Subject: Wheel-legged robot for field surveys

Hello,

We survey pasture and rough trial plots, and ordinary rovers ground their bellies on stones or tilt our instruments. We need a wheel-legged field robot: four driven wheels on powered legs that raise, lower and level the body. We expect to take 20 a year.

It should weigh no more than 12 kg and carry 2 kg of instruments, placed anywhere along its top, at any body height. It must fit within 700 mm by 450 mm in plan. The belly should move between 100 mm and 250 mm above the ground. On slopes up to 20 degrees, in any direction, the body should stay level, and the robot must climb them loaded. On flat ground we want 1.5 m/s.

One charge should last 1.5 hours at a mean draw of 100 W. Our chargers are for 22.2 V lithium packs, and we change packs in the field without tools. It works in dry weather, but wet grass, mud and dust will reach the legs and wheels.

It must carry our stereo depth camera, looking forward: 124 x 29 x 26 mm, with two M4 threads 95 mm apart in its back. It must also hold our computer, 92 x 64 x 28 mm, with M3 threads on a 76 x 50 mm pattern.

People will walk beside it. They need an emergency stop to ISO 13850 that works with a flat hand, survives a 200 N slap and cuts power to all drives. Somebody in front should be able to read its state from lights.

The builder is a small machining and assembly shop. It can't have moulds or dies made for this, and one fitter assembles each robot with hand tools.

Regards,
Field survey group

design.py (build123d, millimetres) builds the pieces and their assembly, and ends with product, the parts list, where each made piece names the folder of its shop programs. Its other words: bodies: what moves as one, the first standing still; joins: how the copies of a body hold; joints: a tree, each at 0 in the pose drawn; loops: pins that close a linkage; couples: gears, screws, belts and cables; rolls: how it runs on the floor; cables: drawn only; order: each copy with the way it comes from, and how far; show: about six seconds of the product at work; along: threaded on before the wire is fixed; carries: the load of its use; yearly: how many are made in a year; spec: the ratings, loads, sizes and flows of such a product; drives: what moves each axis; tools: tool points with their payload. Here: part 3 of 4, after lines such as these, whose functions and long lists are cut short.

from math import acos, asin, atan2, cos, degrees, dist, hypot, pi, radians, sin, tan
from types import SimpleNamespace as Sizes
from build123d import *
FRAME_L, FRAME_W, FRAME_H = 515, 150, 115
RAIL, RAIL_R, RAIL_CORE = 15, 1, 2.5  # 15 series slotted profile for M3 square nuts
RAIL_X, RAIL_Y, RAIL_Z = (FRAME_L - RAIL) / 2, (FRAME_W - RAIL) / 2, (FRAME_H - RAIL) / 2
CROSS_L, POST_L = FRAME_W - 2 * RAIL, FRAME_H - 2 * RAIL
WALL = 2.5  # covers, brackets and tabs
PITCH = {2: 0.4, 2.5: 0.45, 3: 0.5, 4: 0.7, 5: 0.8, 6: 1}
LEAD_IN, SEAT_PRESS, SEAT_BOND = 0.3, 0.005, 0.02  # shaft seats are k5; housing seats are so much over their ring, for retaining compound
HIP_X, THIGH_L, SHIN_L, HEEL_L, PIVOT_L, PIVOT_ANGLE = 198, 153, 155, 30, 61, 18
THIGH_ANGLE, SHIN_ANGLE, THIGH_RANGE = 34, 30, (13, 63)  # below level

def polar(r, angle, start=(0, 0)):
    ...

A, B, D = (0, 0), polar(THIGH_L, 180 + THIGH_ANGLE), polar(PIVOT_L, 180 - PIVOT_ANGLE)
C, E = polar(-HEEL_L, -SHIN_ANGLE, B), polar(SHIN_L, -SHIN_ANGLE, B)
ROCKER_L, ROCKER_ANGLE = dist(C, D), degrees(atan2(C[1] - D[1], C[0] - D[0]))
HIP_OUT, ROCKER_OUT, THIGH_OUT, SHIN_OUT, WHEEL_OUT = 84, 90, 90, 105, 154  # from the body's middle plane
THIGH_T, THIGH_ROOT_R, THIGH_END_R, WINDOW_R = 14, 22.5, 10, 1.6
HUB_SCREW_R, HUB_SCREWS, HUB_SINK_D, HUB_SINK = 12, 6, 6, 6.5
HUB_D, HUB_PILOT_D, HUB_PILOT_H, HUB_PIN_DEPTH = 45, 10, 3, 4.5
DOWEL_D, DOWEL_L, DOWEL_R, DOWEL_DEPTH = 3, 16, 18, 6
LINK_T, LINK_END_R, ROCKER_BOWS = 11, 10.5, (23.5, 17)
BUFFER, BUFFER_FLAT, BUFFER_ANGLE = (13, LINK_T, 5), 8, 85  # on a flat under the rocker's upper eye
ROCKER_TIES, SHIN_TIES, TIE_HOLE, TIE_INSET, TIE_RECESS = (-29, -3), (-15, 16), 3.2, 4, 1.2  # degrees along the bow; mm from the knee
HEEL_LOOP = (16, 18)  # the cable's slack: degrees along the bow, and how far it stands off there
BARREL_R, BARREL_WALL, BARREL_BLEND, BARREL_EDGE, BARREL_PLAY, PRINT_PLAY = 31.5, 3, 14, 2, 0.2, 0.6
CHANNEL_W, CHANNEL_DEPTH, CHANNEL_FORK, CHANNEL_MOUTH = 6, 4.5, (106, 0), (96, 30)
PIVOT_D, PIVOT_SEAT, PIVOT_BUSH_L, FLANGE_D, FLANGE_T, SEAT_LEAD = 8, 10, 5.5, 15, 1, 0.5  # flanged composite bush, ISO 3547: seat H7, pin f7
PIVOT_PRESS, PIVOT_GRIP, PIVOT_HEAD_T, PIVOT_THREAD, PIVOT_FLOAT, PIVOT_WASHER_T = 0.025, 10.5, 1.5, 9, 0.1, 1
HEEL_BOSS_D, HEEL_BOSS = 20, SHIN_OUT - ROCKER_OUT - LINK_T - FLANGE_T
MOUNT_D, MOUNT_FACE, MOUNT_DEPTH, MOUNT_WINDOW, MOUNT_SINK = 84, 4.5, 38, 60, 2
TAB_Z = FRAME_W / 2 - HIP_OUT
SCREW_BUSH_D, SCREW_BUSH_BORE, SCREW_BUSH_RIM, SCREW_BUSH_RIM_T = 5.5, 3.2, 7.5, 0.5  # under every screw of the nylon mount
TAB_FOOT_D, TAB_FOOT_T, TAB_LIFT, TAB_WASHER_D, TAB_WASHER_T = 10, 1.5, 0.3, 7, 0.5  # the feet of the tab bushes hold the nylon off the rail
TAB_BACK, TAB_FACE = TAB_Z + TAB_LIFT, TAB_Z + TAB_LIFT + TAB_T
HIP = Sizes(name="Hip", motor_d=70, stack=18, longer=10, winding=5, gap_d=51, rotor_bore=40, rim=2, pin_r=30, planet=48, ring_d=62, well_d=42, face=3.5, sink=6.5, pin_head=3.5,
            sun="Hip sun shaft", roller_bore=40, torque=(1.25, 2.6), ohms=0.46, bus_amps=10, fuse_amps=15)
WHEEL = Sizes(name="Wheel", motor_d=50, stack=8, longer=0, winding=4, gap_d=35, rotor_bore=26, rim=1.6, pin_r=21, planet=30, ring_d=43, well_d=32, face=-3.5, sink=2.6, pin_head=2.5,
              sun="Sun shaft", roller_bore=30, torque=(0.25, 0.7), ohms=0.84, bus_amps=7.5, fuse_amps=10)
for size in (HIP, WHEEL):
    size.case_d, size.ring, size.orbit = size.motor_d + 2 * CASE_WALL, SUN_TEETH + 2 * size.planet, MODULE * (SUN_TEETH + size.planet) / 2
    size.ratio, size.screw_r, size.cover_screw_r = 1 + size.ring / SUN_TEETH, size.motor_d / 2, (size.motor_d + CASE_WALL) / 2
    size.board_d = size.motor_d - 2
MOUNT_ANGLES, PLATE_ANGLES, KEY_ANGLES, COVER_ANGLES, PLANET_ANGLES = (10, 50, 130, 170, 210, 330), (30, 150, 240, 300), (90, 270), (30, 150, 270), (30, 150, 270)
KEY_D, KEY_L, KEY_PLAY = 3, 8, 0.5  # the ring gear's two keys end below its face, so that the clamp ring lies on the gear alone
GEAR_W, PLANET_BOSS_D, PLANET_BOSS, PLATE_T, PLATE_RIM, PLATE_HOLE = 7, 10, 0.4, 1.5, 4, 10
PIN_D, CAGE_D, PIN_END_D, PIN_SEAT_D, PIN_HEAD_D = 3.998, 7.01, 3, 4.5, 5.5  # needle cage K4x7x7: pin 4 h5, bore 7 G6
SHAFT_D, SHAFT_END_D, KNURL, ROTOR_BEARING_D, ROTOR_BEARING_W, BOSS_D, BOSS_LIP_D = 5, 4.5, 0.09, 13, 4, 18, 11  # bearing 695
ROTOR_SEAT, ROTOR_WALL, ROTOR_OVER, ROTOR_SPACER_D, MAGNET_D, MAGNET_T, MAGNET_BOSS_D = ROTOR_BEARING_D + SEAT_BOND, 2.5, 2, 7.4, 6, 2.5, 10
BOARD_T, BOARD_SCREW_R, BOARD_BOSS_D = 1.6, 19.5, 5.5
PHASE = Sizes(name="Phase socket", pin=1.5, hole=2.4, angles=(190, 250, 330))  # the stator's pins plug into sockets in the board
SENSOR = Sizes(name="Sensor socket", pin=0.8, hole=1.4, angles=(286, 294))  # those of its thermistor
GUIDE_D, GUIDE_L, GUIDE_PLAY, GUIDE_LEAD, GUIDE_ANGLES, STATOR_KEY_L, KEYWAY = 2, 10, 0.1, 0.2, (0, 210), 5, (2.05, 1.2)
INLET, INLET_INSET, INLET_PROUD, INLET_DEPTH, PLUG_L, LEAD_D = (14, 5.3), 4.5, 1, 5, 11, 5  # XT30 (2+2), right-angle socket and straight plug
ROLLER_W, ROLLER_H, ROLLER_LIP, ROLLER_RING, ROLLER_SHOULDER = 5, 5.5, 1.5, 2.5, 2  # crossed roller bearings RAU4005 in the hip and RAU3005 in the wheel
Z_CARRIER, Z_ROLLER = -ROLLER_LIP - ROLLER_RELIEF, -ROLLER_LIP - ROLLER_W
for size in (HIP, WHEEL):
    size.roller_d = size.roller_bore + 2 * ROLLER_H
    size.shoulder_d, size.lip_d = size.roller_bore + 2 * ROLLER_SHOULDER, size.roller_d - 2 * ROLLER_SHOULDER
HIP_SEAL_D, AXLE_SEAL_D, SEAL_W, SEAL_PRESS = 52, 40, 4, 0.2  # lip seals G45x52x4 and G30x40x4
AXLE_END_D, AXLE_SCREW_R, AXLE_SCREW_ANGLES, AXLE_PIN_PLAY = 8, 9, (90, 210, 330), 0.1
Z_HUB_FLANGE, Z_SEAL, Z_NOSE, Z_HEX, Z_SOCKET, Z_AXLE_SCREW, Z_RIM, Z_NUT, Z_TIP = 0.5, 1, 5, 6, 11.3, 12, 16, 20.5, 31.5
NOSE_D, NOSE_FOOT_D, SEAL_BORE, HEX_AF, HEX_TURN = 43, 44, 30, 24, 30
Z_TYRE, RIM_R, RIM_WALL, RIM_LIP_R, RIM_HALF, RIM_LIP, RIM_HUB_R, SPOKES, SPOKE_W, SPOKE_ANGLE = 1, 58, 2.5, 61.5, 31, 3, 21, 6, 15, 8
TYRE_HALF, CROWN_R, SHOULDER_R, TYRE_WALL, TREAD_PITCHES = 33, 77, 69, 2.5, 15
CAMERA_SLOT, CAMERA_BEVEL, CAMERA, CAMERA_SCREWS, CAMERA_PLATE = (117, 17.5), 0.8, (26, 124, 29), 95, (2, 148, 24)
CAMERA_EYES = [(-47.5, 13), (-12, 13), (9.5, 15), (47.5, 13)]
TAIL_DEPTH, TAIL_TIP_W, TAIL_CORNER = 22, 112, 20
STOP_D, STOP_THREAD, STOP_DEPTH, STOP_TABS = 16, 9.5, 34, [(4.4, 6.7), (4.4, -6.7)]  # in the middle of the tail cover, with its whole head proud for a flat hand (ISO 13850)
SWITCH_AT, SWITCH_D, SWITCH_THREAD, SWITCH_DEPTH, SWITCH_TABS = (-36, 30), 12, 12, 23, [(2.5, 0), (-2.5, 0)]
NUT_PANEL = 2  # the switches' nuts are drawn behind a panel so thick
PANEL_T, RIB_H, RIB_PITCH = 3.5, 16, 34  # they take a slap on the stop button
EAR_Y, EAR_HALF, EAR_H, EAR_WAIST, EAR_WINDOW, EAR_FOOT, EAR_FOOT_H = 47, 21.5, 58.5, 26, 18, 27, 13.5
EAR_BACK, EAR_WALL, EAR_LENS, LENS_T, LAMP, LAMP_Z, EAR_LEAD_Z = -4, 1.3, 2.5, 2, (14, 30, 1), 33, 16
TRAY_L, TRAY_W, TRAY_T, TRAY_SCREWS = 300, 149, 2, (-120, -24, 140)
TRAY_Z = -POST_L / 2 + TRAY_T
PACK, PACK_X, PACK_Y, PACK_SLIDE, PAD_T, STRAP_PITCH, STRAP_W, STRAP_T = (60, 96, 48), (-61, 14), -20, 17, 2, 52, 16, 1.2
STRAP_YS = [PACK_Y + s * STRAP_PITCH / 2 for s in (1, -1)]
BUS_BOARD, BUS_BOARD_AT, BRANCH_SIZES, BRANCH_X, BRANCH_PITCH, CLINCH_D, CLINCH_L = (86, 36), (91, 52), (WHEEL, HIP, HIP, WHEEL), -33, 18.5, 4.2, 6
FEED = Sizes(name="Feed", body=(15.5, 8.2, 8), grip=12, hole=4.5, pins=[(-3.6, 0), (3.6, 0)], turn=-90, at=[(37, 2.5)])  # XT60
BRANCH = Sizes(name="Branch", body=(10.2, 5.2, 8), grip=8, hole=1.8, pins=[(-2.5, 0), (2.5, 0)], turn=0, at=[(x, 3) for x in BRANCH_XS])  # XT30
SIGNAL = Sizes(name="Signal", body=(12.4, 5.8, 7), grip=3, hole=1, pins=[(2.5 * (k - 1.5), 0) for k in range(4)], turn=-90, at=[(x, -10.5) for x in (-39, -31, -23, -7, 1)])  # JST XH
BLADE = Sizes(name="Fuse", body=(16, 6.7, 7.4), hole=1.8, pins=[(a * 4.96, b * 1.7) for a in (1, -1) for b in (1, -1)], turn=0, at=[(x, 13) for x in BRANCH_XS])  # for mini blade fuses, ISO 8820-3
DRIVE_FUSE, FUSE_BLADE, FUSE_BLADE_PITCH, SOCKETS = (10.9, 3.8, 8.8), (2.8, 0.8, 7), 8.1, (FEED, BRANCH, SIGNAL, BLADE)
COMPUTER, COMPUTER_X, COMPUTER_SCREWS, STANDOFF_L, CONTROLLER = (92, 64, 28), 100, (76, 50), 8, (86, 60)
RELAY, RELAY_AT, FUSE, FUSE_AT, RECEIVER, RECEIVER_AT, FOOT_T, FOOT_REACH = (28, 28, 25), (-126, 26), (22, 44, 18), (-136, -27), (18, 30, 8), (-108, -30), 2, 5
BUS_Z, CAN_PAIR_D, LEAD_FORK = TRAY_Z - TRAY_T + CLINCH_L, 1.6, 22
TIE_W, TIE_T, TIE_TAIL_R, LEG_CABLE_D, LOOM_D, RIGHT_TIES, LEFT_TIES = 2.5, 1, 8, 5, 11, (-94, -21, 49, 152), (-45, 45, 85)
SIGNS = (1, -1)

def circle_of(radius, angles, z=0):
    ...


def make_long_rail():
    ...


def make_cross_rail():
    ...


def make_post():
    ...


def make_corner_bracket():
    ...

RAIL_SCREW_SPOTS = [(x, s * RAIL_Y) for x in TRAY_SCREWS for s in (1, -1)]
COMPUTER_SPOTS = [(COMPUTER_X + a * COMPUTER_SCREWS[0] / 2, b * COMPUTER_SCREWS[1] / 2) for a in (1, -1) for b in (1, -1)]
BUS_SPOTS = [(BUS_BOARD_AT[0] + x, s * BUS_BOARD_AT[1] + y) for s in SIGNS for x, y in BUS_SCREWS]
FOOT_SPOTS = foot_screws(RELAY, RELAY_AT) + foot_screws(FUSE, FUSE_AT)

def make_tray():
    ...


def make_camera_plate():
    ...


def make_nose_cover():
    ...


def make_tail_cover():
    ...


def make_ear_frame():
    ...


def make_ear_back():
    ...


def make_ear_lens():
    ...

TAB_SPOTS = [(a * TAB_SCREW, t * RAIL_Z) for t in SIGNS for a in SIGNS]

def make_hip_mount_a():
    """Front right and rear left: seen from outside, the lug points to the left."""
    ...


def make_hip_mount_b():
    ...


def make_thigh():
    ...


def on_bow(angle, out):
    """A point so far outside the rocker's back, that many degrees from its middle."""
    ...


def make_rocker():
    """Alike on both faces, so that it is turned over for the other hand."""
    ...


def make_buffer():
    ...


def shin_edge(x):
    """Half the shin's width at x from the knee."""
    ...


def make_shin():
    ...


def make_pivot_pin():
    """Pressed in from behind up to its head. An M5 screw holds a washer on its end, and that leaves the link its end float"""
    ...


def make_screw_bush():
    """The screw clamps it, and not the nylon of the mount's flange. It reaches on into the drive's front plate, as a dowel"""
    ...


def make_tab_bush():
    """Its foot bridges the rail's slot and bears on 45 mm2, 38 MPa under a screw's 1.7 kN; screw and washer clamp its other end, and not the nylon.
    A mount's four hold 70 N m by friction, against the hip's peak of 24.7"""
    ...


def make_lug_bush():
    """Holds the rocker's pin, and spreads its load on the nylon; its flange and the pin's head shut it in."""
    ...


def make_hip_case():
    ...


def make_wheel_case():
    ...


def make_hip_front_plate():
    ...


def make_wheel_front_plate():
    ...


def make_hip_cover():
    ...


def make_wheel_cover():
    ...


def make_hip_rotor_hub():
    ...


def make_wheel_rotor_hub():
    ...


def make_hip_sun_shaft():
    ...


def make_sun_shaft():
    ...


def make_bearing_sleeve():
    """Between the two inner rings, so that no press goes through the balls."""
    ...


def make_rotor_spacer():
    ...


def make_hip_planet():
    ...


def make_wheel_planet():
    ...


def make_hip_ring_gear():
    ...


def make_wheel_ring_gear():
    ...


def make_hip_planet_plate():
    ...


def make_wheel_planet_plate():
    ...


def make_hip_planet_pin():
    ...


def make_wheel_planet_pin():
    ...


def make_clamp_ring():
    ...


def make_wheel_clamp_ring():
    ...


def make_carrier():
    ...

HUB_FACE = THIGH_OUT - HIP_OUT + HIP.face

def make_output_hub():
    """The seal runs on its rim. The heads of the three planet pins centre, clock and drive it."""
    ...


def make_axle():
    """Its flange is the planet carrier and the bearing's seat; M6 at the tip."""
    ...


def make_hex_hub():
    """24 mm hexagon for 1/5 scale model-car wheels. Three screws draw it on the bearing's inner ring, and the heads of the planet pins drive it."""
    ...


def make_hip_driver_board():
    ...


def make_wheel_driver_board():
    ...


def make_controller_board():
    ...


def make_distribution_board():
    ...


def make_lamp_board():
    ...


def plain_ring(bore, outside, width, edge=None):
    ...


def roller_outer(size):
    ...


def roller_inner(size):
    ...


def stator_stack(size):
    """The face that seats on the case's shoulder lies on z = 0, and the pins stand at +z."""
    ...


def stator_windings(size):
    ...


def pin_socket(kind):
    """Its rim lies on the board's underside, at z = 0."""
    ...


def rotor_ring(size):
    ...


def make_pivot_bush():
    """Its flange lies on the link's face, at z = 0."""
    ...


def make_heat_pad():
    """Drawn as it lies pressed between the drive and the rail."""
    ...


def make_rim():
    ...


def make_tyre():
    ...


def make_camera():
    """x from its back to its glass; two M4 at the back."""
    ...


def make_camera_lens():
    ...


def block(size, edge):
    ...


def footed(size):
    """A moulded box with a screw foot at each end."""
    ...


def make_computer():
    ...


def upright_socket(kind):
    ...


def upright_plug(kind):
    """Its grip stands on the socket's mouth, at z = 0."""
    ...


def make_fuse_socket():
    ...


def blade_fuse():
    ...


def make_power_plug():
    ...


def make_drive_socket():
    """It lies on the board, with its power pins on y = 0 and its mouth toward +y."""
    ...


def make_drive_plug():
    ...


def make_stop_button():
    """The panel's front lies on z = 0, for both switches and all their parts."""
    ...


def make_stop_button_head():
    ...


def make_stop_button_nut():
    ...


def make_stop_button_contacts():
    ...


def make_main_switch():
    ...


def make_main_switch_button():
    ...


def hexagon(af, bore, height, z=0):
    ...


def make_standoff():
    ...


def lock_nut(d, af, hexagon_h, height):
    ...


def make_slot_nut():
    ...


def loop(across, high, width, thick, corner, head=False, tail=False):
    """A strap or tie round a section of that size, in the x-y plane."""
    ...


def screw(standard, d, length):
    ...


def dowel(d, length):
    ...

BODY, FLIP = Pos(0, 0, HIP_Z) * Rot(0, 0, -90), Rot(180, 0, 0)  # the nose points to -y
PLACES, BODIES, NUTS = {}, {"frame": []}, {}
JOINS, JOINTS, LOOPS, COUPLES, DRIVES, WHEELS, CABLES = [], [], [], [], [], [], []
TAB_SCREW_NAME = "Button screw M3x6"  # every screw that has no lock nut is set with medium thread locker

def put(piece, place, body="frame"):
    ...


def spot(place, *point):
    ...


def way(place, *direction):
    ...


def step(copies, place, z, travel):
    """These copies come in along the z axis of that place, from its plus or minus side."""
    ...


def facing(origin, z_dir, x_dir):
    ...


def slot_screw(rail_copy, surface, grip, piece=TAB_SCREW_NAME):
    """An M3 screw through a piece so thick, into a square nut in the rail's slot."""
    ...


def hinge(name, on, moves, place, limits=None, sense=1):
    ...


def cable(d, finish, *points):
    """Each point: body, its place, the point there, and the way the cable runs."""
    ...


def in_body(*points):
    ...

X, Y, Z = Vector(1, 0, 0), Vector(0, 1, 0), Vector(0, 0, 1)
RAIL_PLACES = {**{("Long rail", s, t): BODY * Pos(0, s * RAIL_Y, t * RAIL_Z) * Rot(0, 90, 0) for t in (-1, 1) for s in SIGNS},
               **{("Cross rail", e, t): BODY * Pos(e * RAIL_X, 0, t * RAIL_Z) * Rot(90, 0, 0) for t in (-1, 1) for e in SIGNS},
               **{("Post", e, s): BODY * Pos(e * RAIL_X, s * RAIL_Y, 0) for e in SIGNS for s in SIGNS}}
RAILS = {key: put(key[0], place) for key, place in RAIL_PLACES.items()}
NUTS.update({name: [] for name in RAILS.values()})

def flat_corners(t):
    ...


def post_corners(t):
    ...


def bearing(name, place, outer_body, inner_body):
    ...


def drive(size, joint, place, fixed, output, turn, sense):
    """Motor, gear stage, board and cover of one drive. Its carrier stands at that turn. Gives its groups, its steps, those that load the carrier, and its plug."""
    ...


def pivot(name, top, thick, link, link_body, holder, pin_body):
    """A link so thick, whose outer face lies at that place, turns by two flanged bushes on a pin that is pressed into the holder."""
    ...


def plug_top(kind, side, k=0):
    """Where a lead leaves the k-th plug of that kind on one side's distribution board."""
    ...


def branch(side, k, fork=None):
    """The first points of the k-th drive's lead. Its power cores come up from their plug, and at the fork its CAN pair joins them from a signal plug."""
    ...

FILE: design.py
def leg(end, side):
    """One leg, from its hip drive to its wheel nut. Gives the steps for its groups, its hip, its links and its wheel."""
    name, hand = f"{'front' if end > 0 else 'rear'} {'left' if side > 0 else 'right'}", -end * side
    base = facing((end * HIP_X, 0, 0), Y * side, X * -side)
    turned_by = lambda angle: angle if hand > 0 else 180 - angle
    at = lambda point, out, angle=None: base * Pos(hand * point[0], point[1], out) * Rot(0, 0, 0 if angle is None else turned_by(angle))
    thigh, rocker, shin, wheel, hip = (f"{name} {part}" for part in ("thigh", "rocker", "shin", "wheel", "hip"))
    mount_place, hip_place, thigh_turn = at(A, HIP_OUT), at(A, HIP_OUT - HIP.face), turned_by(180 + THIGH_ANGLE)
    out, thigh_place, shin_place = hip_place * Rot(0, 0, thigh_turn), at(A, THIGH_OUT, 180 + THIGH_ANGLE), at(B, SHIN_OUT, -SHIN_ANGLE)
    rocker_place = at(D, ROCKER_OUT + LINK_T / 2, ROCKER_ANGLE) * (Rot(0, 0, 0) if hand > 0 else FLIP)
    hub_place = shin_place * Pos(SHIN_L, 0, WHEEL_OUT - SHIN_OUT) * Rot(0, 0, 90)
    axle_turn = SPOKE_ANGLE + HEX_TURN - turned_by(-SHIN_ANGLE) - 90
    axle_place = hub_place * Rot(0, 0, axle_turn)
    # Plus stretches the leg. Without power the shorted motor lets the thigh down on to the rocker's buffer, just past the range; the hip is zeroed at full stretch, metal on metal
    hinge(hip, "frame", thigh, hip_place, [angle - THIGH_ANGLE for angle in THIGH_RANGE], hand)
    hinge(f"{name} knee", thigh, shin, shin_place, [-67, 46], hand)  # knee and rocker only follow the hip; at either end the thigh meets the rocker
    hinge(rocker, "frame", rocker, at(D, ROCKER_OUT), [-23, 38], hand)
    hinge(wheel, shin, wheel, hub_place, sense=side)  # plus drives forward
    LOOPS.append({"between": [rocker, shin], "at": spot(at(C, SHIN_OUT), 0, 0, 0), "axis": way(base, 0, 0, 1)})

    # Links and their pivots
    shin_copy, thigh_copy, rocker_copy, bush = put("Shin", shin_place, shin), put("Thigh", thigh_place, thigh), put("Rocker", rocker_place, rocker), put("Lug bush", at(D, ROCKER_OUT - FLANGE_T))
    knee = pivot(f"{name} knee", at(B, SHIN_OUT + LINK_T), LINK_T, shin_copy, shin, thigh_copy, thigh)
    heel = pivot(f"{name} heel", at(C, SHIN_OUT + LINK_T), LINK_T + HEEL_BOSS, shin_copy, shin, rocker_copy, rocker)
    lug = pivot(f"{name} lug", at(D, ROCKER_OUT + LINK_T), LINK_T, rocker_copy, rocker, bush, "frame")

    # Hip drive in its mount
    motor = hip_motor = drive(HIP, hip, hip_place, "frame", thigh, thigh_turn, hand)
    front, clamp, seal = put("Hip front plate", hip_place), put("Clamp ring", hip_place), put("Hip seal", hip_place * Pos(0, 0, HIP.face - SEAL_W))
    rollers = bearing("Output bearing", hip_place * Pos(0, 0, Z_ROLLER), "frame", thigh)
    carrier, hub = put("Carrier", out, thigh), put("Output hub", out, thigh)
    centre = put("Button screw M4x20", out * Pos(0, 0, HUB_FACE + HUB_PILOT_H), thigh)
    peg = put("Thigh dowel", out * Pos(-DOWEL_R, 0, Z_CARRIER), thigh)
    mount = put(f"Hip mount {'A' if hand > 0 else 'B'}", mount_place)
    flange_seats = [mount_place * Pos(p) for p in circle_of(HIP.screw_r, MOUNT_ANGLES, MOUNT_FACE - MOUNT_SINK)]
    screw_bushes, tab_bushes = [put("Screw bush", seat) for seat in flange_seats], [put("Tab bush", mount_place * Pos(*p, TAB_Z)) for p in TAB_SPOTS]
    mount_screws = [put("Button screw M3x20", seat * Pos(0, 0, SCREW_BUSH_RIM_T)) for seat in flange_seats]
    tab_screws, tab_groups = {t: [] for t in SIGNS}, []
    for k, (x, y) in enumerate(TAB_SPOTS, 1):  # each screw comes with its washer on
        t, seat = round(y / RAIL_Z), mount_place * Pos(x, y, TAB_Z)
        bolt = slot_screw(RAILS["Long rail", side, t], seat, TAB_FACE - TAB_Z + TAB_WASHER_T, "Button screw M3x8")
        tab_groups.append({"group": f"{hip} tab screw {k}", "steps": [{"put": [bolt]}, step(put("Tab washer", mount_place * Pos(x, y, TAB_FACE)), base, -1, 10)]})
        tab_screws[t].append(step(f"@{hip} tab screw {k}", base, 1, 12))
    pads = {t: put("Heat pad", mount_place * Pos(0, 0, TAB_Z - RAIL / 2) * Rot(0, 0, 90 - 90 * t)) for t in SIGNS}
    JOINS.extend([*[[copy, mount, "glue"] for copy in (bush, *screw_bushes, *tab_bushes)], [peg, hub, "press"], [seal, front, "press"], *[[pin, carrier, "press"] for pin in motor.pins],
                  *[[pad, motor.case, "glue"] for pad in pads.values()]])  # the pads are self-adhesive
    groups = [{"group": f"{hip} carrier", "steps": [{"put": [carrier]}, *motor.loading]},
              {"group": f"{hip} output", "steps": [{"put": [front]}, step(seal, base, 1, 8), step(rollers, base, -1, 12), step(clamp, base, -1, 10), step(f"@{hip} carrier", base, -1, 15),
                                                   step(hub, base, 1, 15), step(centre, base, 1, 25), step(peg, base, 1, 18)]},
              {"group": f"{hip} mount", "steps": [{"put": [mount]}, step([bush, *screw_bushes], base, 1, 16), step(tab_bushes, base, -1, 8), lug.pin]}, *motor.groups, *tab_groups,
              {"group": hip, "steps": [*motor.steps, step(f"@{hip} mount", base, 1, 55), step(mount_screws, base, 1, 25), *[step(pad, BODY, t, 25) for t, pad in pads.items()]]}]
    hip_steps = {-1: [step(f"@{hip}", BODY, 1, FRAME_H), *tab_screws[-1]], 1: tab_screws[1]}  # it is set on the lower rail, and the upper rail on it

    # Wheel drive in the shin
    motor = drive(WHEEL, wheel, hub_place, shin, wheel, axle_turn, side)
    front, clamp, seal = put("Wheel front plate", hub_place, shin), put("Wheel clamp ring", hub_place, shin), put("Axle seal", hub_place * Pos(0, 0, Z_SEAL), shin)
    axle, hexagon_hub = put("Axle", axle_place, wheel), put("Hex hub", axle_place, wheel)
    rollers = bearing("Axle bearing", hub_place * Pos(0, 0, Z_ROLLER), shin, wheel)
    hub_screws = [put("Button screw M3x20", axle_place * Pos(p), wheel) for p in circle_of(AXLE_SCREW_R, AXLE_SCREW_ANGLES, Z_AXLE_SCREW)]
    buffer_place = rocker_place * Rot(0, 0, BUFFER_ANGLE) * Pos(BUFFER_FLAT, 0) * Plane.YZ.location
    buffer = put("Buffer", buffer_place, rocker)
    barrel_screws = [put("Button screw M3x12", hub_place * Pos(p), shin) for p in circle_of(WHEEL.screw_r, MOUNT_ANGLES, WHEEL.face + BARREL_WALL)]
    JOINS.extend([[seal, front, "press"], [buffer, rocker_copy, "glue"], *[[pin, axle, "press"] for pin in motor.pins]])
    plugging = {"put": [motor.plug], "path": [[(INLET_DEPTH + 0.5) * v for v in way(hub_place, 0, 1, 0)], [15 * v for v in way(base, 0, 0, -1)]]}
    groups += [{"group": f"{wheel} carrier", "steps": [{"put": [axle]}, *motor.loading]},
               {"group": f"{wheel} output", "steps": [{"put": [front]}, step(rollers, base, -1, 12), step(clamp, base, -1, 10), step(f"@{wheel} carrier", base, -1, 42),
                                                      step(hexagon_hub, base, 1, 35), step(hub_screws, base, 1, 25), step(seal, base, 1, 32)]},
               *motor.groups, {"group": f"{wheel} drive", "steps": motor.steps},
               {"group": shin, "steps": [{"put": [shin_copy]}, *knee.bushes, *heel.bushes, step(f"@{wheel} drive", base, -1, 90), step(barrel_screws, base, 1, 15), plugging]},
               {"group": rocker, "steps": [{"put": [rocker_copy]}, *lug.bushes, heel.pin, step(buffer, buffer_place, 1, 5)]},
               {"group": thigh, "steps": [{"put": [thigh_copy]}, knee.pin]}, knee.group, heel.group, lug.group]
    thigh_screws = [put("Cap screw M3x25", thigh_place * Rot(0, 0, k * 360 / HUB_SCREWS) * Pos(HUB_SCREW_R, 0, THIGH_T - HUB_SINK), thigh) for k in range(HUB_SCREWS)]
    link_steps = [{"put": [hip_motor.plug], "from": way(BODY, 0, 0, 1), "travel": 25}, step(f"@{thigh}", base, 1, 20), step(thigh_screws, base, 1, 35), step(f"@{rocker}", base, 1, 20), lug.closing,
                  step(f"@{shin}", base, 1, 20), knee.closing, heel.closing]

    # Cable and its ties
    lean, reach = degrees(atan2(shin_edge(1) - shin_edge(0), 1)), (TIE_INSET + LEG_CABLE_D) / 2
    ties = [(put("Rocker tie", rocker_place * Pos(on_bow(a, reach - TIE_INSET + TIE_T / 4)) * Rot(0, 0, a - 90) * Rot(90, 0, 0), rocker), rocker_copy) for a in ROCKER_TIES]
    ties += [(put("Shin tie", shin_place * Pos(x, hand * (shin_edge(x) + reach - TIE_INSET + TIE_T / 4), (LINK_T + TIE_RECESS) / 2) * Rot(0, 0, hand * 90) * Rot(90, 0, 0), shin), shin_copy) for x in SHIN_TIES]
    JOINS.extend([[tie, link, "tie"] for tie, link in ties])
    link_steps.append({"put": [tie for tie, _ in ties], "in_place": "tied"})
    on_rocker = lambda a, off, rise=0: (rocker, rocker_place, (*on_bow(a, off + LEG_CABLE_D / 2), 0), (*polar(1, a), hand * rise))
    on_shin = lambda x, off=0: (shin, shin_place, (x, hand * (shin_edge(x) + off + LEG_CABLE_D / 2), LINK_T / 2 + TIE_RECESS / 2), (*polar(1, hand * lean), 0))
    beside_rail, low = side * (CROSS_L / 2 - LEG_CABLE_D / 2), RAIL_Z - RAIL / 2 + LEG_CABLE_D / 2
    if end > 0:
        trunk = [*branch(side, 3, ((123, side * 43, 4), X - Y * side * 0.9 + Z)), ((148, side * 39, 20), X + Y * side * 0.1 + Z * 0.7), ((162, side * 54, 34), X * 0.3 + Y * side + Z * 0.4)]
        hip_trunk = [*branch(side, 2), ((112, side * 44, 30), X - Y * side * 0.4 + Z), ((156, side * 38, 62), X * 2 - Y * side * 0.6 + Z)]
    else:  # on the right the two leads lie one above the other, on the left side by side under the loom
        second = (beside_rail, low + LEAD_D + 1) if side < 0 else (beside_rail - LEAD_D - 1, low)
        trunk = [*branch(side, 0), ((22, beside_rail, low), -X), ((-100, beside_rail, low), -X), ((-134, side * 48, 34), X * -2 - Z * 0.2), ((-154, side * 56, 35), Y * side - X)]
        hip_trunk = [*branch(side, 1), ((45, *second), -X), ((-100, *second), -X), ((-152, side * 40, 60), X * -2 - Y * side * 0.6 + Z * 0.7)]
    arch, over_lug = 3 * LEAD_D, [((end * 160, side * 76, 37), X * -end * 0.2 + Y * side), ((end * 146, side * 93, 37), X * -end + Y * side * 0.4)]
    # 115 mm hang free between the rocker's last tie and the shin's first; at full stretch the taut way is 98, and the loop bends by more than three diameters throughout
    heel_loop = [on_rocker(*HEEL_LOOP, 0.18), (shin, shin_place, (3 - HEEL_L, hand * (shin_edge(-HEEL_L) + LEG_CABLE_D / 2 + 0.6), (LINK_T + TIE_RECESS) / 2), (1, 0, 0.15))]
    cable(LEAD_D, "red silicone", *in_body(*hip_trunk), ("frame", hip_motor.plug_place, (hand * arch, PLUG_L + arch, 0), (-hand, 0, 0)), ("frame", hip_motor.plug_place, (0, PLUG_L, 0), (0, -1, 0)))
    cable(LEG_CABLE_D, "black braided sleeve", *in_body(*trunk, *over_lug), on_rocker(ROCKER_TIES[0], 0.1), on_rocker(sum(ROCKER_TIES) / 2, 0.3), on_rocker(ROCKER_TIES[1], 0.1),
          *heel_loop, on_shin(SHIN_TIES[0], 0.1), on_shin(SHIN_TIES[1], 0.1), on_shin(62, 3))
    into = Vector(CHANNEL_FORK[0] - CHANNEL_MOUTH[0], -hand * CHANNEL_MOUTH[1], 0)
    for d, colour, k in ((2, "red silicone", 1), (1.2, "black silicone", 0), (2, "black silicone", -1)):  # the two power cores, 0.75 mm2, and the CAN pair between them
        mouth = Vector(CHANNEL_MOUTH[0] + 1.75 * k, hand * CHANNEL_MOUTH[1], CHANNEL_DEPTH - 1.5)
        cable(d, colour, on_shin(62, 3 + 1.1 * k), *[(shin, shin_place, mouth + into * share, into) for share in (0.12, 0.6)], (shin, motor.plug_place, (-hand * 2.5 * k, PLUG_L, 0), (0, -1, 0)))

    # Wheel
    rim, foam = put("Rim", axle_place * Pos(0, 0, Z_TYRE) * Rot(0, 0, -HEX_TURN), wheel), put("Tyre insert", axle_place * Pos(0, 0, Z_TYRE + TYRE_WALL - RIM_HALF + RIM_LIP + 0.5), wheel)
    tyre = put("Tyre", at(E, WHEEL_OUT + Z_TYRE) * Rot(0, 0, -90), wheel)
    washer, nut = put("Wheel washer", axle_place * Pos(0, 0, Z_NUT), wheel), put("Wheel nut", axle_place * Pos(0, 0, Z_NUT + 1.6), wheel)
    JOINS.append([tyre, rim, "glue"])
    WHEELS.append([wheel, tyre])
    groups.append({"group": wheel, "steps": [{"put": [rim, foam, tyre]}]})
    return Sizes(groups=groups, hip=hip_steps, links=link_steps, wheel=[step(f"@{wheel}", base, 1, 70), step(washer, base, 1, 15), step(nut, base, 1, 15)])


def end_cover(end, piece):
    """A cover on its four side screws: its place, its copy and the steps for the screws."""
    place = BODY * Pos(end * FRAME_L / 2, 0) * Rot(0, 0, 90 - 90 * end)
    seats = {(s, t): facing((end * RAIL_X, s * FRAME_W / 2, t * RAIL_Z), Y * s, X) for s in SIGNS for t in SIGNS}
    return place, put(piece, place), [step(slot_screw(RAILS["Long rail", s, t], seat, WALL), seat, 1, 10) for (s, t), seat in seats.items()]


def nose():
    place, cover, screws = end_cover(1, "Nose cover")
    flat, camera_place = place * Plane.YZ.location, place * Pos(CAMERA_PLATE[0], 0)
    plate, camera = put("Camera plate", flat), put("Camera", camera_place)
    lenses = [put("Camera lens", flat * Pos(y, 0, CAMERA_PLATE[0] + CAMERA[0] - 2.5)) for y, _ in CAMERA_EYES]
    backs = [put("Button screw M4x6", flat * Pos(s * CAMERA_SCREWS / 2, 0) * FLIP) for s in SIGNS]
    fronts = [slot_screw(RAILS["Post", 1, s], flat * Pos(s * RAIL_Y, 0), CAMERA_PLATE[0]) for s in SIGNS]
    return [{"group": "camera", "steps": [{"put": [plate]}, step([camera, *lenses], flat, 1, 10), step(backs, flat, -1, 10)]}, step("@camera", flat, 1, 15), step(fronts, flat, 1, 10), step(cover, flat, 1, 50), *screws]


def tail():
    place, cover, screws = end_cover(-1, "Tail cover")
    panel, steps = place * Plane.YZ.offset(TAIL_DEPTH).location, [{"put": [cover]}]
    for piece, pushed, seat, travel in (("Stop button", "head", panel, 4), ("Main switch", "button", panel * Pos(SWITCH_AT), 1.5)):
        front = [put(piece, seat), put(f"{piece} {pushed}", seat, piece.lower())]
        JOINTS.append({"name": piece.lower(), "type": "slide", "on": "frame", "moves": piece.lower(), "at": spot(seat, 0, 0, 1), "axis": way(panel, 0, 0, -1), "range": [0, travel]})
        steps += [step(front, panel, 1, 45), step(put(f"{piece} nut", seat * Pos(0, 0, NUT_PANEL - PANEL_T)), panel, -1, 35)]
    steps.append(step(put("Stop button contacts", panel), panel, -1, 20))
    return [{"group": "tail", "steps": steps}, step("@tail", panel, 1, 50), *screws]


def ear(side):
    place = BODY * Pos(RAIL_X, side * EAR_Y, FRAME_H / 2)
    flat, name = place * Plane.YZ.location, f"{'left' if side > 0 else 'right'} ear"
    frame, back, lens, lamp = put("Ear frame", place), put("Ear back", place), put("Ear lens", flat * Pos(0, 0, EAR_LENS)), put("Lamp board", flat * Pos(0, LAMP_Z, EAR_BACK + EAR_WALL))
    screws = [slot_screw(RAILS[key], place * Pos(0, s * side * (RAIL_Y - EAR_Y)), WALL) for key, s in ((("Long rail", side, 1), 1), (("Cross rail", 1, 1), -1))]
    JOINS.extend([[back, frame, "glue"], [lens, back, "glue"], [lamp, back, "glue"]])
    cable(2, "black silicone", *in_body(((135, side * 18, CONTROLLER_Z + BOARD_T), Z), ((195, side * 12, 30), X + Z * 0.4), ((RAIL_X - 16, side * (EAR_Y - 9), FRAME_H / 2), Z + Y * side * 0.8),
                                        ((RAIL_X + EAR_BACK + 1, side * EAR_Y, FRAME_H / 2 + EAR_LEAD_Z), X)))
    return [step(frame, place, 1, 10), step(screws, place, 1, 20), {"group": name, "steps": [{"put": [back]}, step(lamp, flat, 1, 12), step(lens, flat, 1, 8)]}, step(f"@{name}", flat, -1, 16)]


def distribution(side):
    """One side's board with its sockets and fuses. Gives its group, and its plugs."""
    place = BODY * Pos(BUS_BOARD_AT[0], side * BUS_BOARD_AT[1], BUS_Z)
    board, sockets, fuses, plugs = put("Distribution board", place), [], [], []
    for kind in SOCKETS:
        for k, at in enumerate(kind.at):
            seat = place * Pos(*at, BOARD_T) * Rot(0, 0, kind.turn)
            sockets.append(put(f"{kind.name} socket", seat))
            piece, among = (f"{BRANCH_SIZES[k].name} fuse", fuses) if kind is BLADE else (f"{kind.name} plug", plugs)
            among.append(put(piece, seat * Pos(0, 0, kind.body[2])))
            JOINS.extend([[sockets[-1], board, "solder"], [among[-1], sockets[-1], "press"]])
    return {"group": f"{'left' if side > 0 else 'right'} distribution", "steps": [{"put": [board]}, step(sockets, place, 1, 8), step(fuses, place, 1, 10)]}, plugs


def tray():
    """The tray is loaded on the bench. It goes on the lower rails, and its leads are plugged in, before the upper rails are fitted."""
    deck, under = BODY * Pos(0, 0, TRAY_Z), BODY * Pos(0, 0, TRAY_Z - TRAY_T)
    sheet, computer = put("Tray", under), put("Computer", deck * Pos(COMPUTER_X, 0))
    clinched = [put("Board standoff", under * Pos(at)) for at in BUS_SPOTS]
    units = [put(piece, deck * Pos(at)) for piece, at in (("Relay", RELAY_AT), ("Fuse holder", FUSE_AT), ("Receiver", RECEIVER_AT))]
    pads = [put("Anti-slip pad", deck * Pos(x, PACK_Y)) for x in PACK_X]
    bolts = [put(TAB_SCREW_NAME, BODY * Pos(*at, BUS_Z + BOARD_T)) for at in BUS_SPOTS] + [put("Button screw M3x8", deck * Pos(*at, FOOT_T)) for at in FOOT_SPOTS]
    nuts = [put("Nut M3", under * Pos(at) * FLIP) for at in FOOT_SPOTS]
    below = [put("Button screw M3x8", under * Pos(at) * FLIP) for at in COMPUTER_SPOTS]
    posts = [put("Standoff", deck * Pos(*at, COMPUTER[2])) for at in COMPUTER_SPOTS]
    board = put("Controller board", BODY * Pos(COMPUTER_X, 0, CONTROLLER_Z))
    above = [put(TAB_SCREW_NAME, BODY * Pos(*at, CONTROLLER_Z + BOARD_T)) for at in COMPUTER_SPOTS]
    screws = [slot_screw(RAILS["Long rail", 1 if y > 0 else -1, -1], under * Pos(x, y), TRAY_T) for x, y in RAIL_SCREW_SPOTS]
    JOINS.extend([[stuck, sheet, "glue"] for stuck in (units[2], *pads)])  # the receiver sits on foam tape, and the pads are self-adhesive
    JOINS.extend([[standoff, sheet, "press"] for standoff in clinched])
    boards = [group for group, _ in DISTRIBUTION]
    return [*boards, {"group": "tray", "steps": [{"put": [sheet]}, step(clinched, deck, -1, 8), step([computer, *units, *pads], deck, 1, 30), *[step(f"@{group['group']}", deck, 1, 30) for group in boards],
                                                 step(bolts, deck, 1, 25), step(nuts, deck, -1, 8), step(below, deck, -1, 10), step(posts, deck, 1, 10), step(board, deck, 1, 10), step(above, deck, 1, 10)]},
            step("@tray", deck, 1, 30), step(screws, deck, 1, 10), step([plug for _, plugs in DISTRIBUTION for plug in plugs], deck, 1, 25)]


def supply():
    """Packs, straps, plugs and the ties on the upper rails. Unplugged, each pack slides to the middle and lifts out between the upper rails, however the legs stand; no fixed lead crosses that way."""
    packs = [put("Battery", BODY * Pos(x, PACK_Y, TRAY_Z + PAD_T)) for x in PACK_X]
    straps = [put("Battery strap", BODY * Pos(x, y, (PACK_TOP + TRAY_Z - TRAY_T) / 2) * Rot(90, 0, 0)) for x in PACK_X for y in STRAP_YS]
    JOINS.extend([[strap, packs[k // 2], "tie"] for k, strap in enumerate(straps)])  # each strap closes on itself by hook and loop
    ties = [(put(piece, facing((x, s * (RAIL_Y - d / 2), RAIL_Z), X * s, Y * -s)), RAILS["Long rail", s, 1]) for piece, s, d, xs in (("Rail tie", -1, LEG_CABLE_D, RIGHT_TIES), ("Loom tie", 1, LOOM_D, LEFT_TIES)) for x in xs]
    JOINS.extend([[tie, rail_copy, "tie"] for tie, rail_copy in ties])
    plugs = [put("Power plug", BODY * Pos(at) * Rot(0, 0, angle)) for at, angle in PLUGS]
    JOINS.append([plugs[2], RAILS["Long rail", -1, 1], "rests"])  # its two stiff leads keep it there
    moves = [[round(v, 3) for v in (BODY * Pos(move)).position - BODY.position] for move in ((0, 0, 3), (0, PACK_SLIDE, 0), (0, 0, FRAME_H))]
    return [*[{"put": [pack], "path": moves} for pack in packs], {"put": straps, "in_place": "threaded"}, step(plugs, BODY, 1, 25), {"put": [tie for tie, _ in ties], "in_place": "tied"}]


CONTROLLER_Z, PACK_TOP = TRAY_Z + COMPUTER[2] + STANDOFF_L, TRAY_Z + PAD_T + PACK[2]
PLUGS = [((-72, 5, 42), 0), ((-10, -25, 30), 0), ((229, -RAIL_Y + 2, FRAME_H / 2), 70)]  # one for each pack, and the charging socket with its blank plug
FRAME_STEPS = {t: flat_corners(t) for t in (-1, 1)}, {t: post_corners(t) for t in (-1, 1)}
LEGS, DISTRIBUTION = [leg(end, side) for end in SIGNS for side in (-1, 1)], [distribution(side) for side in SIGNS]
TRAY_STEPS, FITTINGS, SUPPLY_STEPS = tray(), [*ear(-1), *ear(1), *nose(), *tail()], supply()


def rail_group(key):
    name = RAILS[key]
    return {"group": name.lower(), "steps": [{"put": [name]}, step(NUTS[name], RAIL_PLACES[key], 1, FRAME_L + 5 if key[0] == "Long rail" else CROSS_L + 5)]}


def rails_in(piece, t=None):
    return [step(f"@{name.lower()}", BODY, 1, 20) for key, name in RAILS.items() if key[0] == piece and t in (None, key[2])]


ORDER = [*map(rail_group, RAILS), *[group for one in LEGS for group in one.groups],
         *rails_in("Long rail", -1)[:1], *rails_in("Cross rail", -1), *rails_in("Long rail", -1)[1:], *FRAME_STEPS[0][-1], *rails_in("Post"), *FRAME_STEPS[1][-1], *TRAY_STEPS,
         *[s for one in LEGS for s in one.hip[-1]], *rails_in("Long rail", 1), *rails_in("Cross rail", 1), *FRAME_STEPS[0][1], *FRAME_STEPS[1][1],
         *[s for one in LEGS for s in one.hip[1]], *FITTINGS, *[s for one in LEGS for s in one.links + one.wheel], *SUPPLY_STEPS]

# Supply rails
#   Battery, 22.2 V, 70 A peak: two packs, each by its own power plug (60 A) and 40 A fuse -> relay (80 A contacts) -> loom, with a 6 mm2 pair and a feed plug (60 A) for each distribution board. The charging socket has its own fuse of 7.5 A.
#   Drive bus, 22.2 V, 35 A a side: the board's plus and minus planes -> a fuse for each drive (hip 15 A, wheel 10 A) -> branch plug (15 A) -> its lead -> drive plug (15 A) -> driver board, which carries the encoder chip.
#     Each board's five signal sockets lie in parallel (CANH, CANL, minus, bus sensing): four take the CAN pairs of the leads, the middle one the controller's cable. 240 ohm on each board end the CAN line.
#     Each stator plugs into its board by three phase pins and the two of its thermistor. The drivers limit their bus current, and turn the torque down when winding or board get hot.
#     Hip motors, 0.15 N m/A, 0.46 ohm: 8.3 A rated and 17.5 A peak in the phases, 10 A at most from the bus. That gives the rated torque at full speed, and the peak up to 170 degrees a second.
#       With the payload a hip holds 6.7 N m as posed (10 W, shed through the heat pads and rails) and 10.9 N m in the deepest crouch; on two wheels it holds 16 N m, for a minute at most.
#     Wheel motors, 0.074 N m/A, 0.84 ohm: 3.4 A rated and 9.5 A peak in the phases, 7.5 A at most from the bus.
#   Logic, 22.2 V, 1 A: 2 A fuse -> main switch -> controller board, which makes 5 V, 3 A (computer, camera by USB, receiver, ear lamps) and 3.3 V (microcontroller, tilt sensor, CAN).
#     It senses the drive bus through a 10k resistor on each distribution board, so that the thin cores carry 2 mA at most.
#   Stop: controller's coil output -> stop button (normally closed) -> relay coil, 24 V, 75 mA. The button drops the relay and with it all eight drives. A driver board that loses its bus shorts its
#     motor from a charged capacitor: the body comes down at 0.6 m/s, and the wheels stop within 0.3 m. That is no holding brake: on a 10 degree slope the robot creeps at 0.14 m/s.
#     If the radio link is lost, the controller stops the wheels and lowers the body before it opens the relay. It also opens its coil output on a dead bus, so that releasing the button starts nothing.
RELAY_TOP, FUSE_TOP, BOARD_TOP, TAIL_X = TRAY_Z + RELAY[2], TRAY_Z + FUSE[2], CONTROLLER_Z + BOARD_T, -FRAME_L / 2 - TAIL_DEPTH

FEED_D, LOOM_AT = 4.2, (CROSS_L / 2 - LOOM_D / 2, FRAME_H / 2 - LOOM_D / 2)
LOOM = [((RELAY_AT[0], RELAY_AT[1] + 6, RELAY_TOP), Z), ((-70, *LOOM_AT), X), ((LEFT_TIES[-1], *LOOM_AT), X)]


def lane(k, d):
    """The k-th thin lead's way along the tray, to the left of the packs, from front to rear."""
    y, z = 49 + 3 * k, TRAY_Z + d / 2
    return [((47, 42 + k, -8), -Z * 2 - X + Y * 1.5), ((5, y, z), -X), ((-80, y, z), -X)]


for colour, k in (("red silicone", 1), ("black silicone", -1)):
    (x, y, z), _ = PLUGS[0]
    cable(FEED_D, colour, *in_body(((-48 + 4 * k, -14, PACK_TOP), Z), ((-36, -4 + 4 * k, 32), Z), ((x + 8, y + 3.6 * k, z + 4), -X)))
    cable(FEED_D, colour, *in_body(((x - 8, y + 3.6 * k, z + 4), -X), ((-108, 3.6 * k, 50), -X), ((FUSE_AT[0] + 4 * k, -10, 22), -Z - Y * 0.2), ((FUSE_AT[0] + 4 * k, FUSE_AT[1] + 12, FUSE_TOP), -Z)))
    (x, y, z), _ = PLUGS[1]
    cable(FEED_D, colour, *in_body(((28, y + 4 * k, PACK_TOP), Z), ((x + 8, y + 3.6 * k, z + 4), -X)))
    cable(FEED_D, colour, *in_body(((x - 8, y + 3.6 * k, z + 4), -X), ((-95, y + 3.6 * k, 20), -X), ((FUSE_AT[0] + 4 * k, FUSE_AT[1] + 2, FUSE_TOP), -Z)))
    cable(6, colour, *in_body(((FUSE_AT[0] + 4 * k, FUSE_AT[1] - 8, FUSE_TOP), Z), ((-132 + 4 * k, -8, 8), Y), ((RELAY_AT[0] + 4 * k, RELAY_AT[1] - 7, RELAY_TOP), -Z)))  # 10 mm2
    feed_end = plug_top(FEED, -1) - Y * k * FEED.pins[0][0]
    cable(FEED_D, colour, *in_body(*[((px, py + 2.2 * k, pz), along) for (px, py, pz), along in LOOM], ((110 + 2.4 * k, 28, 52), -Y), ((118 + 2.4 * k, -22, 42), X * 0.4 - Y - Z * 0.5),
                                   (feed_end + Z * LEAD_FORK, -Z), (feed_end, -Z)))
    (x, y, z), angle = PLUGS[2]
    cable(2.5, colour, *in_body(((*polar(3.6 * k, angle + 90, polar(8, angle, (x, y))), z + 4), (*polar(1, angle), 0)), ((198, -6 + 2 * k, 52), -X), ((80, 14 + 2 * k, 28), -X + Y * 0.4 - Z * 0.3),
                                *lane((1 - k) / 2 + 1, 2.5), ((-102 - 1.5 * k, 10, -12), -Y + Z * 0.3), ((-118, -38 + 2 * k, -2), -X - Y * 0.5), ((FUSE_AT[0] + 4 * k, FUSE_AT[1] - 17, FUSE_TOP), -Z)))
cable(LOOM_D, "black braided sleeve", *in_body(*LOOM, ((115, LOOM_AT[0], 39), X - Z), (plug_top(FEED, 1) + Z * 24, -Z), (plug_top(FEED, 1), -Z)))
STOP_ENDS, SWITCH_ENDS = ([((TAIL_X + depth, u - at[0], at[1] + v), -X) for u, v in tabs] for at, depth, tabs in (((0, 0), STOP_DEPTH, STOP_TABS), (SWITCH_AT, SWITCH_DEPTH, SWITCH_TABS)))
cable(3, "black silicone", *in_body(((RELAY_AT[0] - 8, RELAY_AT[1], RELAY_TOP), Z), ((-175, 8, 6), -X), STOP_ENDS[0]))
cable(3, "black silicone", *in_body(((FUSE_AT[0], FUSE_AT[1] + 19, FUSE_TOP), Z), ((-175, 2, 16), -X + Z * 0.4), ((-218, 12, 32), -X + Y * 0.5), SWITCH_ENDS[1]))
for k, y, rear in ((3, 4, [((-180, 12, 10), -X + Z), ((-218, 16, 30), -X + Y * 0.5), SWITCH_ENDS[0]]), (4, -4, [((-180, 10, -12), -X), STOP_ENDS[1]])):
    cable(3, "black silicone", *in_body(((63, y, BOARD_TOP), Z), ((54, 22, 14), Y), *lane(k, 3), ((-128, 46 + 3 * k, -34), -X), ((-150, 34, -24), -Y - X * 0.4 + Z * 0.4), *rear))
cable(2, "black silicone", *in_body(((63, -14, BOARD_TOP), Z), ((52, 18, 16), Y), *lane(0, 2), ((-98, 25, -30), -Y), ((-104, -14, -20), -Y), ((*RECEIVER_AT, TRAY_Z + RECEIVER[2]), -Z)))
for s in SIGNS:  # CAN and bus sensing
    cable(2, "black silicone", *in_body(((100, s * 25, BOARD_TOP), Z), ((80, s * 36, 12), Y * s - X), (plug_top(SIGNAL, s, 2), -Z)))
cable(3, "black silicone", *in_body(((138, 0, BOARD_TOP), Z), ((152, -4, 14), X), ((166, -10, -6), -Z), ((COMPUTER_X + COMPUTER[0] / 2, -14, TRAY_Z + 16), -X)))
cable(4, "black silicone", *in_body(((COMPUTER_X + COMPUTER[0] / 2, 12, TRAY_Z + 10), X), ((235, 0, 0), X), ((FRAME_L / 2 + CAMERA_PLATE[0] + 2, 0, 0), X)))


def copies(name, piece):
    return [place * piece for place in PLACES[name]]


if __name__ == "__main__":
    assembly = Compound(children=[
        *copies("Long rail", make_long_rail()),  # Long rail
        *copies("Cross rail", make_cross_rail()),  # Cross rail
        *copies("Post", make_post()),  # Post
        *copies("Corner bracket", make_corner_bracket()),  # Corner bracket
        *copies("Slot nut", make_slot_nut()),  # Slot nut
        *copies("Button screw M3x6", screw("ISO7380", 3, 6)),  # Button screw M3x6
        *copies("Hip case", make_hip_case()),  # Hip case
        *copies("Hip ring gear", make_hip_ring_gear()),  # Hip ring gear
        *copies("Hip stator stack", stator_stack(HIP)),  # Hip stator stack
        *copies("Stator key", dowel(GUIDE_D, STATOR_KEY_L)),  # Stator key
        *copies("Cover dowel", dowel(GUIDE_D, GUIDE_L)),  # Cover dowel
        *copies("Hip stator windings", stator_windings(HIP)),  # Hip stator windings
        *copies("Rotor bearing outer", plain_ring(8, ROTOR_BEARING_D, ROTOR_BEARING_W, LEAD_IN)),  # Rotor bearing outer
        *copies("Rotor bearing inner", plain_ring(SHAFT_D, 7.6, ROTOR_BEARING_W)),  # Rotor bearing inner
        *copies("Bearing sleeve", make_bearing_sleeve()),  # Bearing sleeve
        *copies("Rotor spacer", make_rotor_spacer()),  # Rotor spacer
        *copies("Hip sun shaft", make_hip_sun_shaft()),  # Hip sun shaft
        *copies("Sun shaft", make_sun_shaft()),  # Sun shaft
        *copies("Hip rotor hub", make_hip_rotor_hub()),  # Hip rotor hub
        *copies("Hip rotor", rotor_ring(HIP)),  # Hip rotor
        *copies("Encoder magnet", plain_ring(0, MAGNET_D, MAGNET_T)),  # Encoder magnet
        *copies("Ring key", dowel(KEY_D, KEY_L)),  # Ring key
        *copies("Hip planet pin", make_hip_planet_pin()),  # Hip planet pin
        *copies("Hip planet plate", make_hip_planet_plate()),  # Hip planet plate
        *copies("Hip planet", make_hip_planet()),  # Hip planet
        *copies("Needle cage", plain_ring(PIN_D + 0.04, CAGE_D, GEAR_W)),  # Needle cage
        *copies("Hip cover", make_hip_cover()),  # Hip cover
        *copies("Hip driver board", make_hip_driver_board()),  # Hip driver board
        *copies("Wheel driver board", make_wheel_driver_board()),  # Wheel driver board
        *copies("Phase socket", pin_socket(PHASE)),  # Phase socket
        *copies("Sensor socket", pin_socket(SENSOR)),  # Sensor socket
        *copies("Drive socket", make_drive_socket()),  # Drive socket
        *copies("Cap screw M2x6", screw("ISO4762", 2, 6)),  # Cap screw M2x6
        *copies("Cap screw M2.5x10", screw("ISO4762", 2.5, 10)),  # Cap screw M2.5x10
        *copies("Hip front plate", make_hip_front_plate()),  # Hip front plate
        *copies("Clamp ring", make_clamp_ring()),  # Clamp ring
        *copies("Hip seal", plain_ring(HUB_D, HIP_SEAL_D + SEAL_PRESS, SEAL_W, LEAD_IN)),  # Hip seal
        *copies("Output bearing outer", roller_outer(HIP)),  # Output bearing outer
        *copies("Output bearing inner", roller_inner(HIP)),  # Output bearing inner
        *copies("Carrier", make_carrier()),  # Carrier
        *copies("Output hub", make_output_hub()),  # Output hub
        *copies("Button screw M4x20", screw("ISO7380", 4, 20)),  # Button screw M4x20
        *copies("Thigh dowel", dowel(DOWEL_D, DOWEL_L)),  # Thigh dowel
        *copies("Hip mount A", make_hip_mount_a()),  # Hip mount A
        *copies("Lug bush", make_lug_bush()),  # Lug bush
        *copies("Screw bush", make_screw_bush()),  # Screw bush
        *copies("Tab bush", make_tab_bush()),  # Tab bush
        *copies("Tab washer", plain_ring(SCREW_BUSH_BORE, TAB_WASHER_D, TAB_WASHER_T)),  # Tab washer
        *copies("Button screw M3x20", screw("ISO7380", 3, 20)),  # Button screw M3x20
        *copies("Heat pad", make_heat_pad()),  # Heat pad
        *copies("Wheel case", make_wheel_case()),  # Wheel case
        *copies("Wheel ring gear", make_wheel_ring_gear()),  # Wheel ring gear
        *copies("Wheel stator stack", stator_stack(WHEEL)),  # Wheel stator stack
        *copies("Wheel stator windings", stator_windings(WHEEL)),  # Wheel stator windings
        *copies("Wheel rotor hub", make_wheel_rotor_hub()),  # Wheel rotor hub
        *copies("Wheel rotor", rotor_ring(WHEEL)),  # Wheel rotor
        *copies("Wheel planet pin", make_wheel_planet_pin()),  # Wheel planet pin
        *copies("Wheel planet plate", make_wheel_planet_plate()),  # Wheel planet plate
        *copies("Wheel planet", make_wheel_planet()),  # Wheel planet
        *copies("Wheel cover", make_wheel_cover()),  # Wheel cover
        *copies("Cap screw M2.5x6", screw("ISO4762", 2.5, 6)),  # Cap screw M2.5x6
        *copies("Wheel front plate", make_wheel_front_plate()),  # Wheel front plate
        *copies("Axle seal", plain_ring(SEAL_BORE, AXLE_SEAL_D + SEAL_PRESS, SEAL_W, LEAD_IN)),  # Axle seal
        *copies("Axle", make_axle()),  # Axle
        *copies("Hex hub", make_hex_hub()),  # Hex hub
        *copies("Axle bearing outer", roller_outer(WHEEL)),  # Axle bearing outer
        *copies("Axle bearing inner", roller_inner(WHEEL)),  # Axle bearing inner
        *copies("Wheel clamp ring", make_wheel_clamp_ring()),  # Wheel clamp ring
        *copies("Shin", make_shin()),  # Shin
        *copies("Thigh", make_thigh()),  # Thigh
        *copies("Rocker", make_rocker()),  # Rocker
        *copies("Buffer", make_buffer()),  # Buffer
        *copies("Button screw M3x12", screw("ISO7380", 3, 12)),  # Button screw M3x12
        *copies("Pivot bush", make_pivot_bush()),  # Pivot bush
        *copies("Pivot pin", make_pivot_pin()),  # Pivot pin
        *copies("Pivot washer", plain_ring(5.3, FLANGE_D, PIVOT_WASHER_T)),  # Pivot washer
        *copies("Button screw M5x8", screw("ISO7380", 5, 8)),  # Button screw M5x8
        *copies("Cap screw M3x25", screw("ISO4762", 3, 25)),  # Cap screw M3x25
        *copies("Rocker tie", loop(TIE_INSET + LEG_CABLE_D + TIE_T / 2, LINK_T, TIE_W, TIE_T, 0.2, True)),  # Rocker tie
        *copies("Shin tie", loop(TIE_INSET + LEG_CABLE_D + TIE_T / 2, LINK_T - TIE_RECESS, TIE_W, TIE_T, 0.2, True)),  # Shin tie
        *copies("Rim", make_rim()),  # Rim
        *copies("Tyre insert", plain_ring(2 * RIM_R, 2 * (SHOULDER_R - TYRE_WALL), 2 * (RIM_HALF - RIM_LIP - 3))),  # Tyre insert
        *copies("Tyre", make_tyre()),  # Tyre
        *copies("Wheel washer", plain_ring(6.4, 12, 1.6)),  # Wheel washer
        *copies("Wheel nut", lock_nut(6, 10, 5.2, 7)),  # Wheel nut
        *copies("Hip mount B", make_hip_mount_b()),  # Hip mount B
        *copies("Tray", make_tray()),  # Tray
        *copies("Computer", make_computer()),  # Computer
        *copies("Distribution board", make_distribution_board()),  # Distribution board
        *copies("Board standoff", plain_ring(3, CLINCH_D, CLINCH_L)),  # Board standoff
        *copies("Feed socket", upright_socket(FEED)),  # Feed socket
        *copies("Branch socket", upright_socket(BRANCH)),  # Branch socket
        *copies("Signal socket", upright_socket(SIGNAL)),  # Signal socket
        *copies("Fuse socket", make_fuse_socket()),  # Fuse socket
        *copies("Relay", footed(RELAY)),  # Relay
        *copies("Fuse holder", footed(FUSE)),  # Fuse holder
        *copies("Receiver", block(RECEIVER, 1)),  # Receiver
        *copies("Anti-slip pad", block((PACK[0] - 6, PACK[1] - 10, PAD_T), 0.5)),  # Anti-slip pad
        *copies("Button screw M3x8", screw("ISO7380", 3, 8)),  # Button screw M3x8
        *copies("Nut M3", hexagon(5.5, 3, 2.4)),  # Nut M3
        *copies("Standoff", make_standoff()),  # Standoff
        *copies("Controller board", make_controller_board()),  # Controller board
        *copies("Ear frame", make_ear_frame()),  # Ear frame
        *copies("Ear back", make_ear_back()),  # Ear back
        *copies("Ear lens", make_ear_lens()),  # Ear lens
        *copies("Lamp board", make_lamp_board()),  # Lamp board
        *copies("Nose cover", make_nose_cover()),  # Nose cover
        *copies("Camera plate", make_camera_plate()),  # Camera plate
        *copies("Camera", make_camera()),  # Camera
        *copies("Camera lens", make_camera_lens()),  # Camera lens
        *copies("Button screw M4x6", screw("ISO7380", 4, 6)),  # Button screw M4x6
        *copies("Tail cover", make_tail_cover()),  # Tail cover
        *copies("Stop button", make_stop_button()),  # Stop button
        *copies("Stop button head", make_stop_button_head()),  # Stop button head
        *copies("Stop button nut", make_stop_button_nut()),  # Stop button nut
        *copies("Main switch", make_main_switch()),  # Main switch
        *copies("Main switch button", make_main_switch_button()),  # Main switch button
        *copies("Main switch nut", hexagon(14, SWITCH_D + 0.08, 3, -NUT_PANEL - 3)),  # Main switch nut
        *copies("Stop button contacts", make_stop_button_contacts()),  # Stop button contacts
        *copies("Battery", block(PACK, 3)),  # Battery
        *copies("Battery strap", loop(PACK[0], PACK[2] + PAD_T + TRAY_T, STRAP_W, STRAP_T, 0.1)),  # Battery strap
        *copies("Rail tie", loop(RAIL + LEG_CABLE_D, RAIL, TIE_W, TIE_T, RAIL_R, True)),  # Rail tie
        *copies("Loom tie", loop(RAIL + LOOM_D, RAIL, TIE_W, TIE_T, RAIL_R, True, True)),  # Loom tie
        *copies("Drive plug", make_drive_plug()),  # Drive plug
        *copies("Hip fuse", blade_fuse()),  # Hip fuse
        *copies("Wheel fuse", blade_fuse()),  # Wheel fuse
        *copies("Feed plug", upright_plug(FEED)),  # Feed plug
        *copies("Branch plug", upright_plug(BRANCH)),  # Branch plug
        *copies("Signal plug", upright_plug(SIGNAL)),  # Signal plug
        *copies("Power plug", make_power_plug()),  # Power plug
    ])


def made(name, material, finish, **more):
    return {name: {"folder": name.lower().replace(" ", "_"), "material": material, "finish": finish, **more}}


def bought(name, unit, material, finish, grams, **more):
    return {name: {"bought": unit, "material": material, "finish": finish, "grams": grams, **more}}


def thread(male, d, start, end, pitch=None):
    return {"male": male, "d": d, "pitch": pitch or PITCH[d], "from": list(start), "to": list(end)}


ALUMINIUM, GEAR_STEEL, TOUGH_STEEL, NYLON = "aluminium 6061-T6", "case-hardening steel 16MnCr5", "alloy steel 42CrMo4", "PA12"
RED, BLACK, GREY, BRONZE, DARK = "#f0303c plastic", "#1b1b1e plastic", "#8d939f plastic", "#8a7a52 anodised aluminium", "#1f2023 anodised aluminium"
PIECES = [
    *[made(name, "aluminium 6063-T6", "aluminium") for name in ("Long rail", "Cross rail", "Post")],
    made("Tray", "aluminium 5052-H32", DARK), made("Camera plate", "aluminium 5052-H32", "aluminium"),
    *[made(name, NYLON, RED) for name in ("Nose cover", "Ear frame")], made("Tail cover", NYLON, "#f0cf30 plastic"), made("Ear back", NYLON, BLACK), made("Ear lens", "acrylic", "white plastic"),
    made("Hip mount A", NYLON, GREY), made("Hip mount B", NYLON, GREY), made("Shin", ALUMINIUM, DARK), made("Thigh", ALUMINIUM, BRONZE), made("Rocker", ALUMINIUM, DARK),
    made("Pivot pin", "stainless steel 420", "ground steel"), made("Buffer", "rubber NBR", "black rubber"),  # 70 Shore A
    *[made(name, "stainless steel 303", "stainless steel") for name in ("Lug bush", "Screw bush", "Tab bush", "Bearing sleeve", "Rotor spacer")],
    *[made(f"{size.name} {part}", ALUMINIUM, DARK) for size in (HIP, WHEEL) for part in ("case", "front plate", "cover")],
    *[made(f"{size.name} {part}", material, finish) for size in (HIP, WHEEL) for part, material, finish in
      (("rotor hub", ALUMINIUM, "aluminium"), ("planet", GEAR_STEEL, "steel"), ("ring gear", TOUGH_STEEL, "steel"), ("planet plate", "stainless steel 304", "stainless steel"),
       ("planet pin", "bearing steel 100Cr6", "ground steel"))],
    *[made(size.sun, GEAR_STEEL, "steel") for size in (HIP, WHEEL)], *[made(name, ALUMINIUM, "aluminium") for name in ("Clamp ring", "Wheel clamp ring")],
    made("Carrier", TOUGH_STEEL, "steel"), made("Output hub", ALUMINIUM, "polished aluminium"),
    made("Axle", TOUGH_STEEL, "zinc steel"), made("Hex hub", ALUMINIUM, "#55564f anodised aluminium"),
    *[made(name, "FR4", "green") for name in ("Hip driver board", "Wheel driver board", "Controller board", "Lamp board")], made("Distribution board", "FR4", "black"),
    # both motors are ordered with a thermistor, with pins in place of leads, and with a keyway in the stack that is clocked to the pins; they need no Hall sensors, since the encoder chip commutates them; the copper in the slots counts with the stack
    *[bought(f"{size.name} {part}", f"frameless torque motor {size.motor_d} x {size.stack}, bore {size.rotor_bore}, {size.torque[0]} N m", material, finish, grams[size is WHEEL]) for size in (HIP, WHEEL) for part, material, finish, grams in
      (("stator stack", "laminated silicon steel", "steel", (185.7, 39.6)), ("stator windings", "copper, potted", "copper", (102.9, 43)), ("rotor", "steel ring with neodymium magnets", "nickel", (112.5, 32.5)))],
    *[{f"Rotor bearing {ring}": {"bought": "BEARING 695"}} for ring in ("outer", "inner")],
    *[bought(f"{name} bearing {ring}", f"crossed roller bearing {size.roller_bore} x {size.roller_d:g} x {ROLLER_W}, RAU{size.roller_bore}05, greased", "bearing steel", "ground steel", grams)
      for name, size, grams in (("Output", HIP, 13), ("Axle", WHEEL, 10.5)) for ring in ("outer", "inner")],
    bought("Pivot bush", "flanged composite bush 8 x 10 x 5.5, flange 15", "mild steel strip with sintered bronze and PTFE lining", "tin-plated steel", 1.9),
    bought("Hip seal", "rotary shaft seal G45x52x4, nbr", "rubber NBR", "black rubber", 5), bought("Heat pad", "self-adhesive thermal gap pad 18 x 14 x 5, 6 W/mK", "silicone", "grey rubber", 3),
    bought("Needle cage", "needle roller bearing K4x7x7, rollers and cage", "bearing steel", "steel", 0.7),
    bought("Axle seal", "rotary shaft seal G30x40x4, nbr", "rubber NBR", "black rubber", 4.7),
    bought("Encoder magnet", "neodymium magnet 6 x 2.5, magnetised across", "neodymium", "nickel", 0.5),
    bought("Phase socket", "solder-in pin socket for 1.5 mm pins, 20 A", "brass", "brass", 0.14), bought("Sensor socket", "solder-in pin socket for 0.8 mm pins, 3 A", "brass", "brass", 0.05),
    bought("Pivot washer", "large or penny washer ISO7093 M5, 15 x 1, stainless steel", "stainless steel", "stainless steel", 1.2),
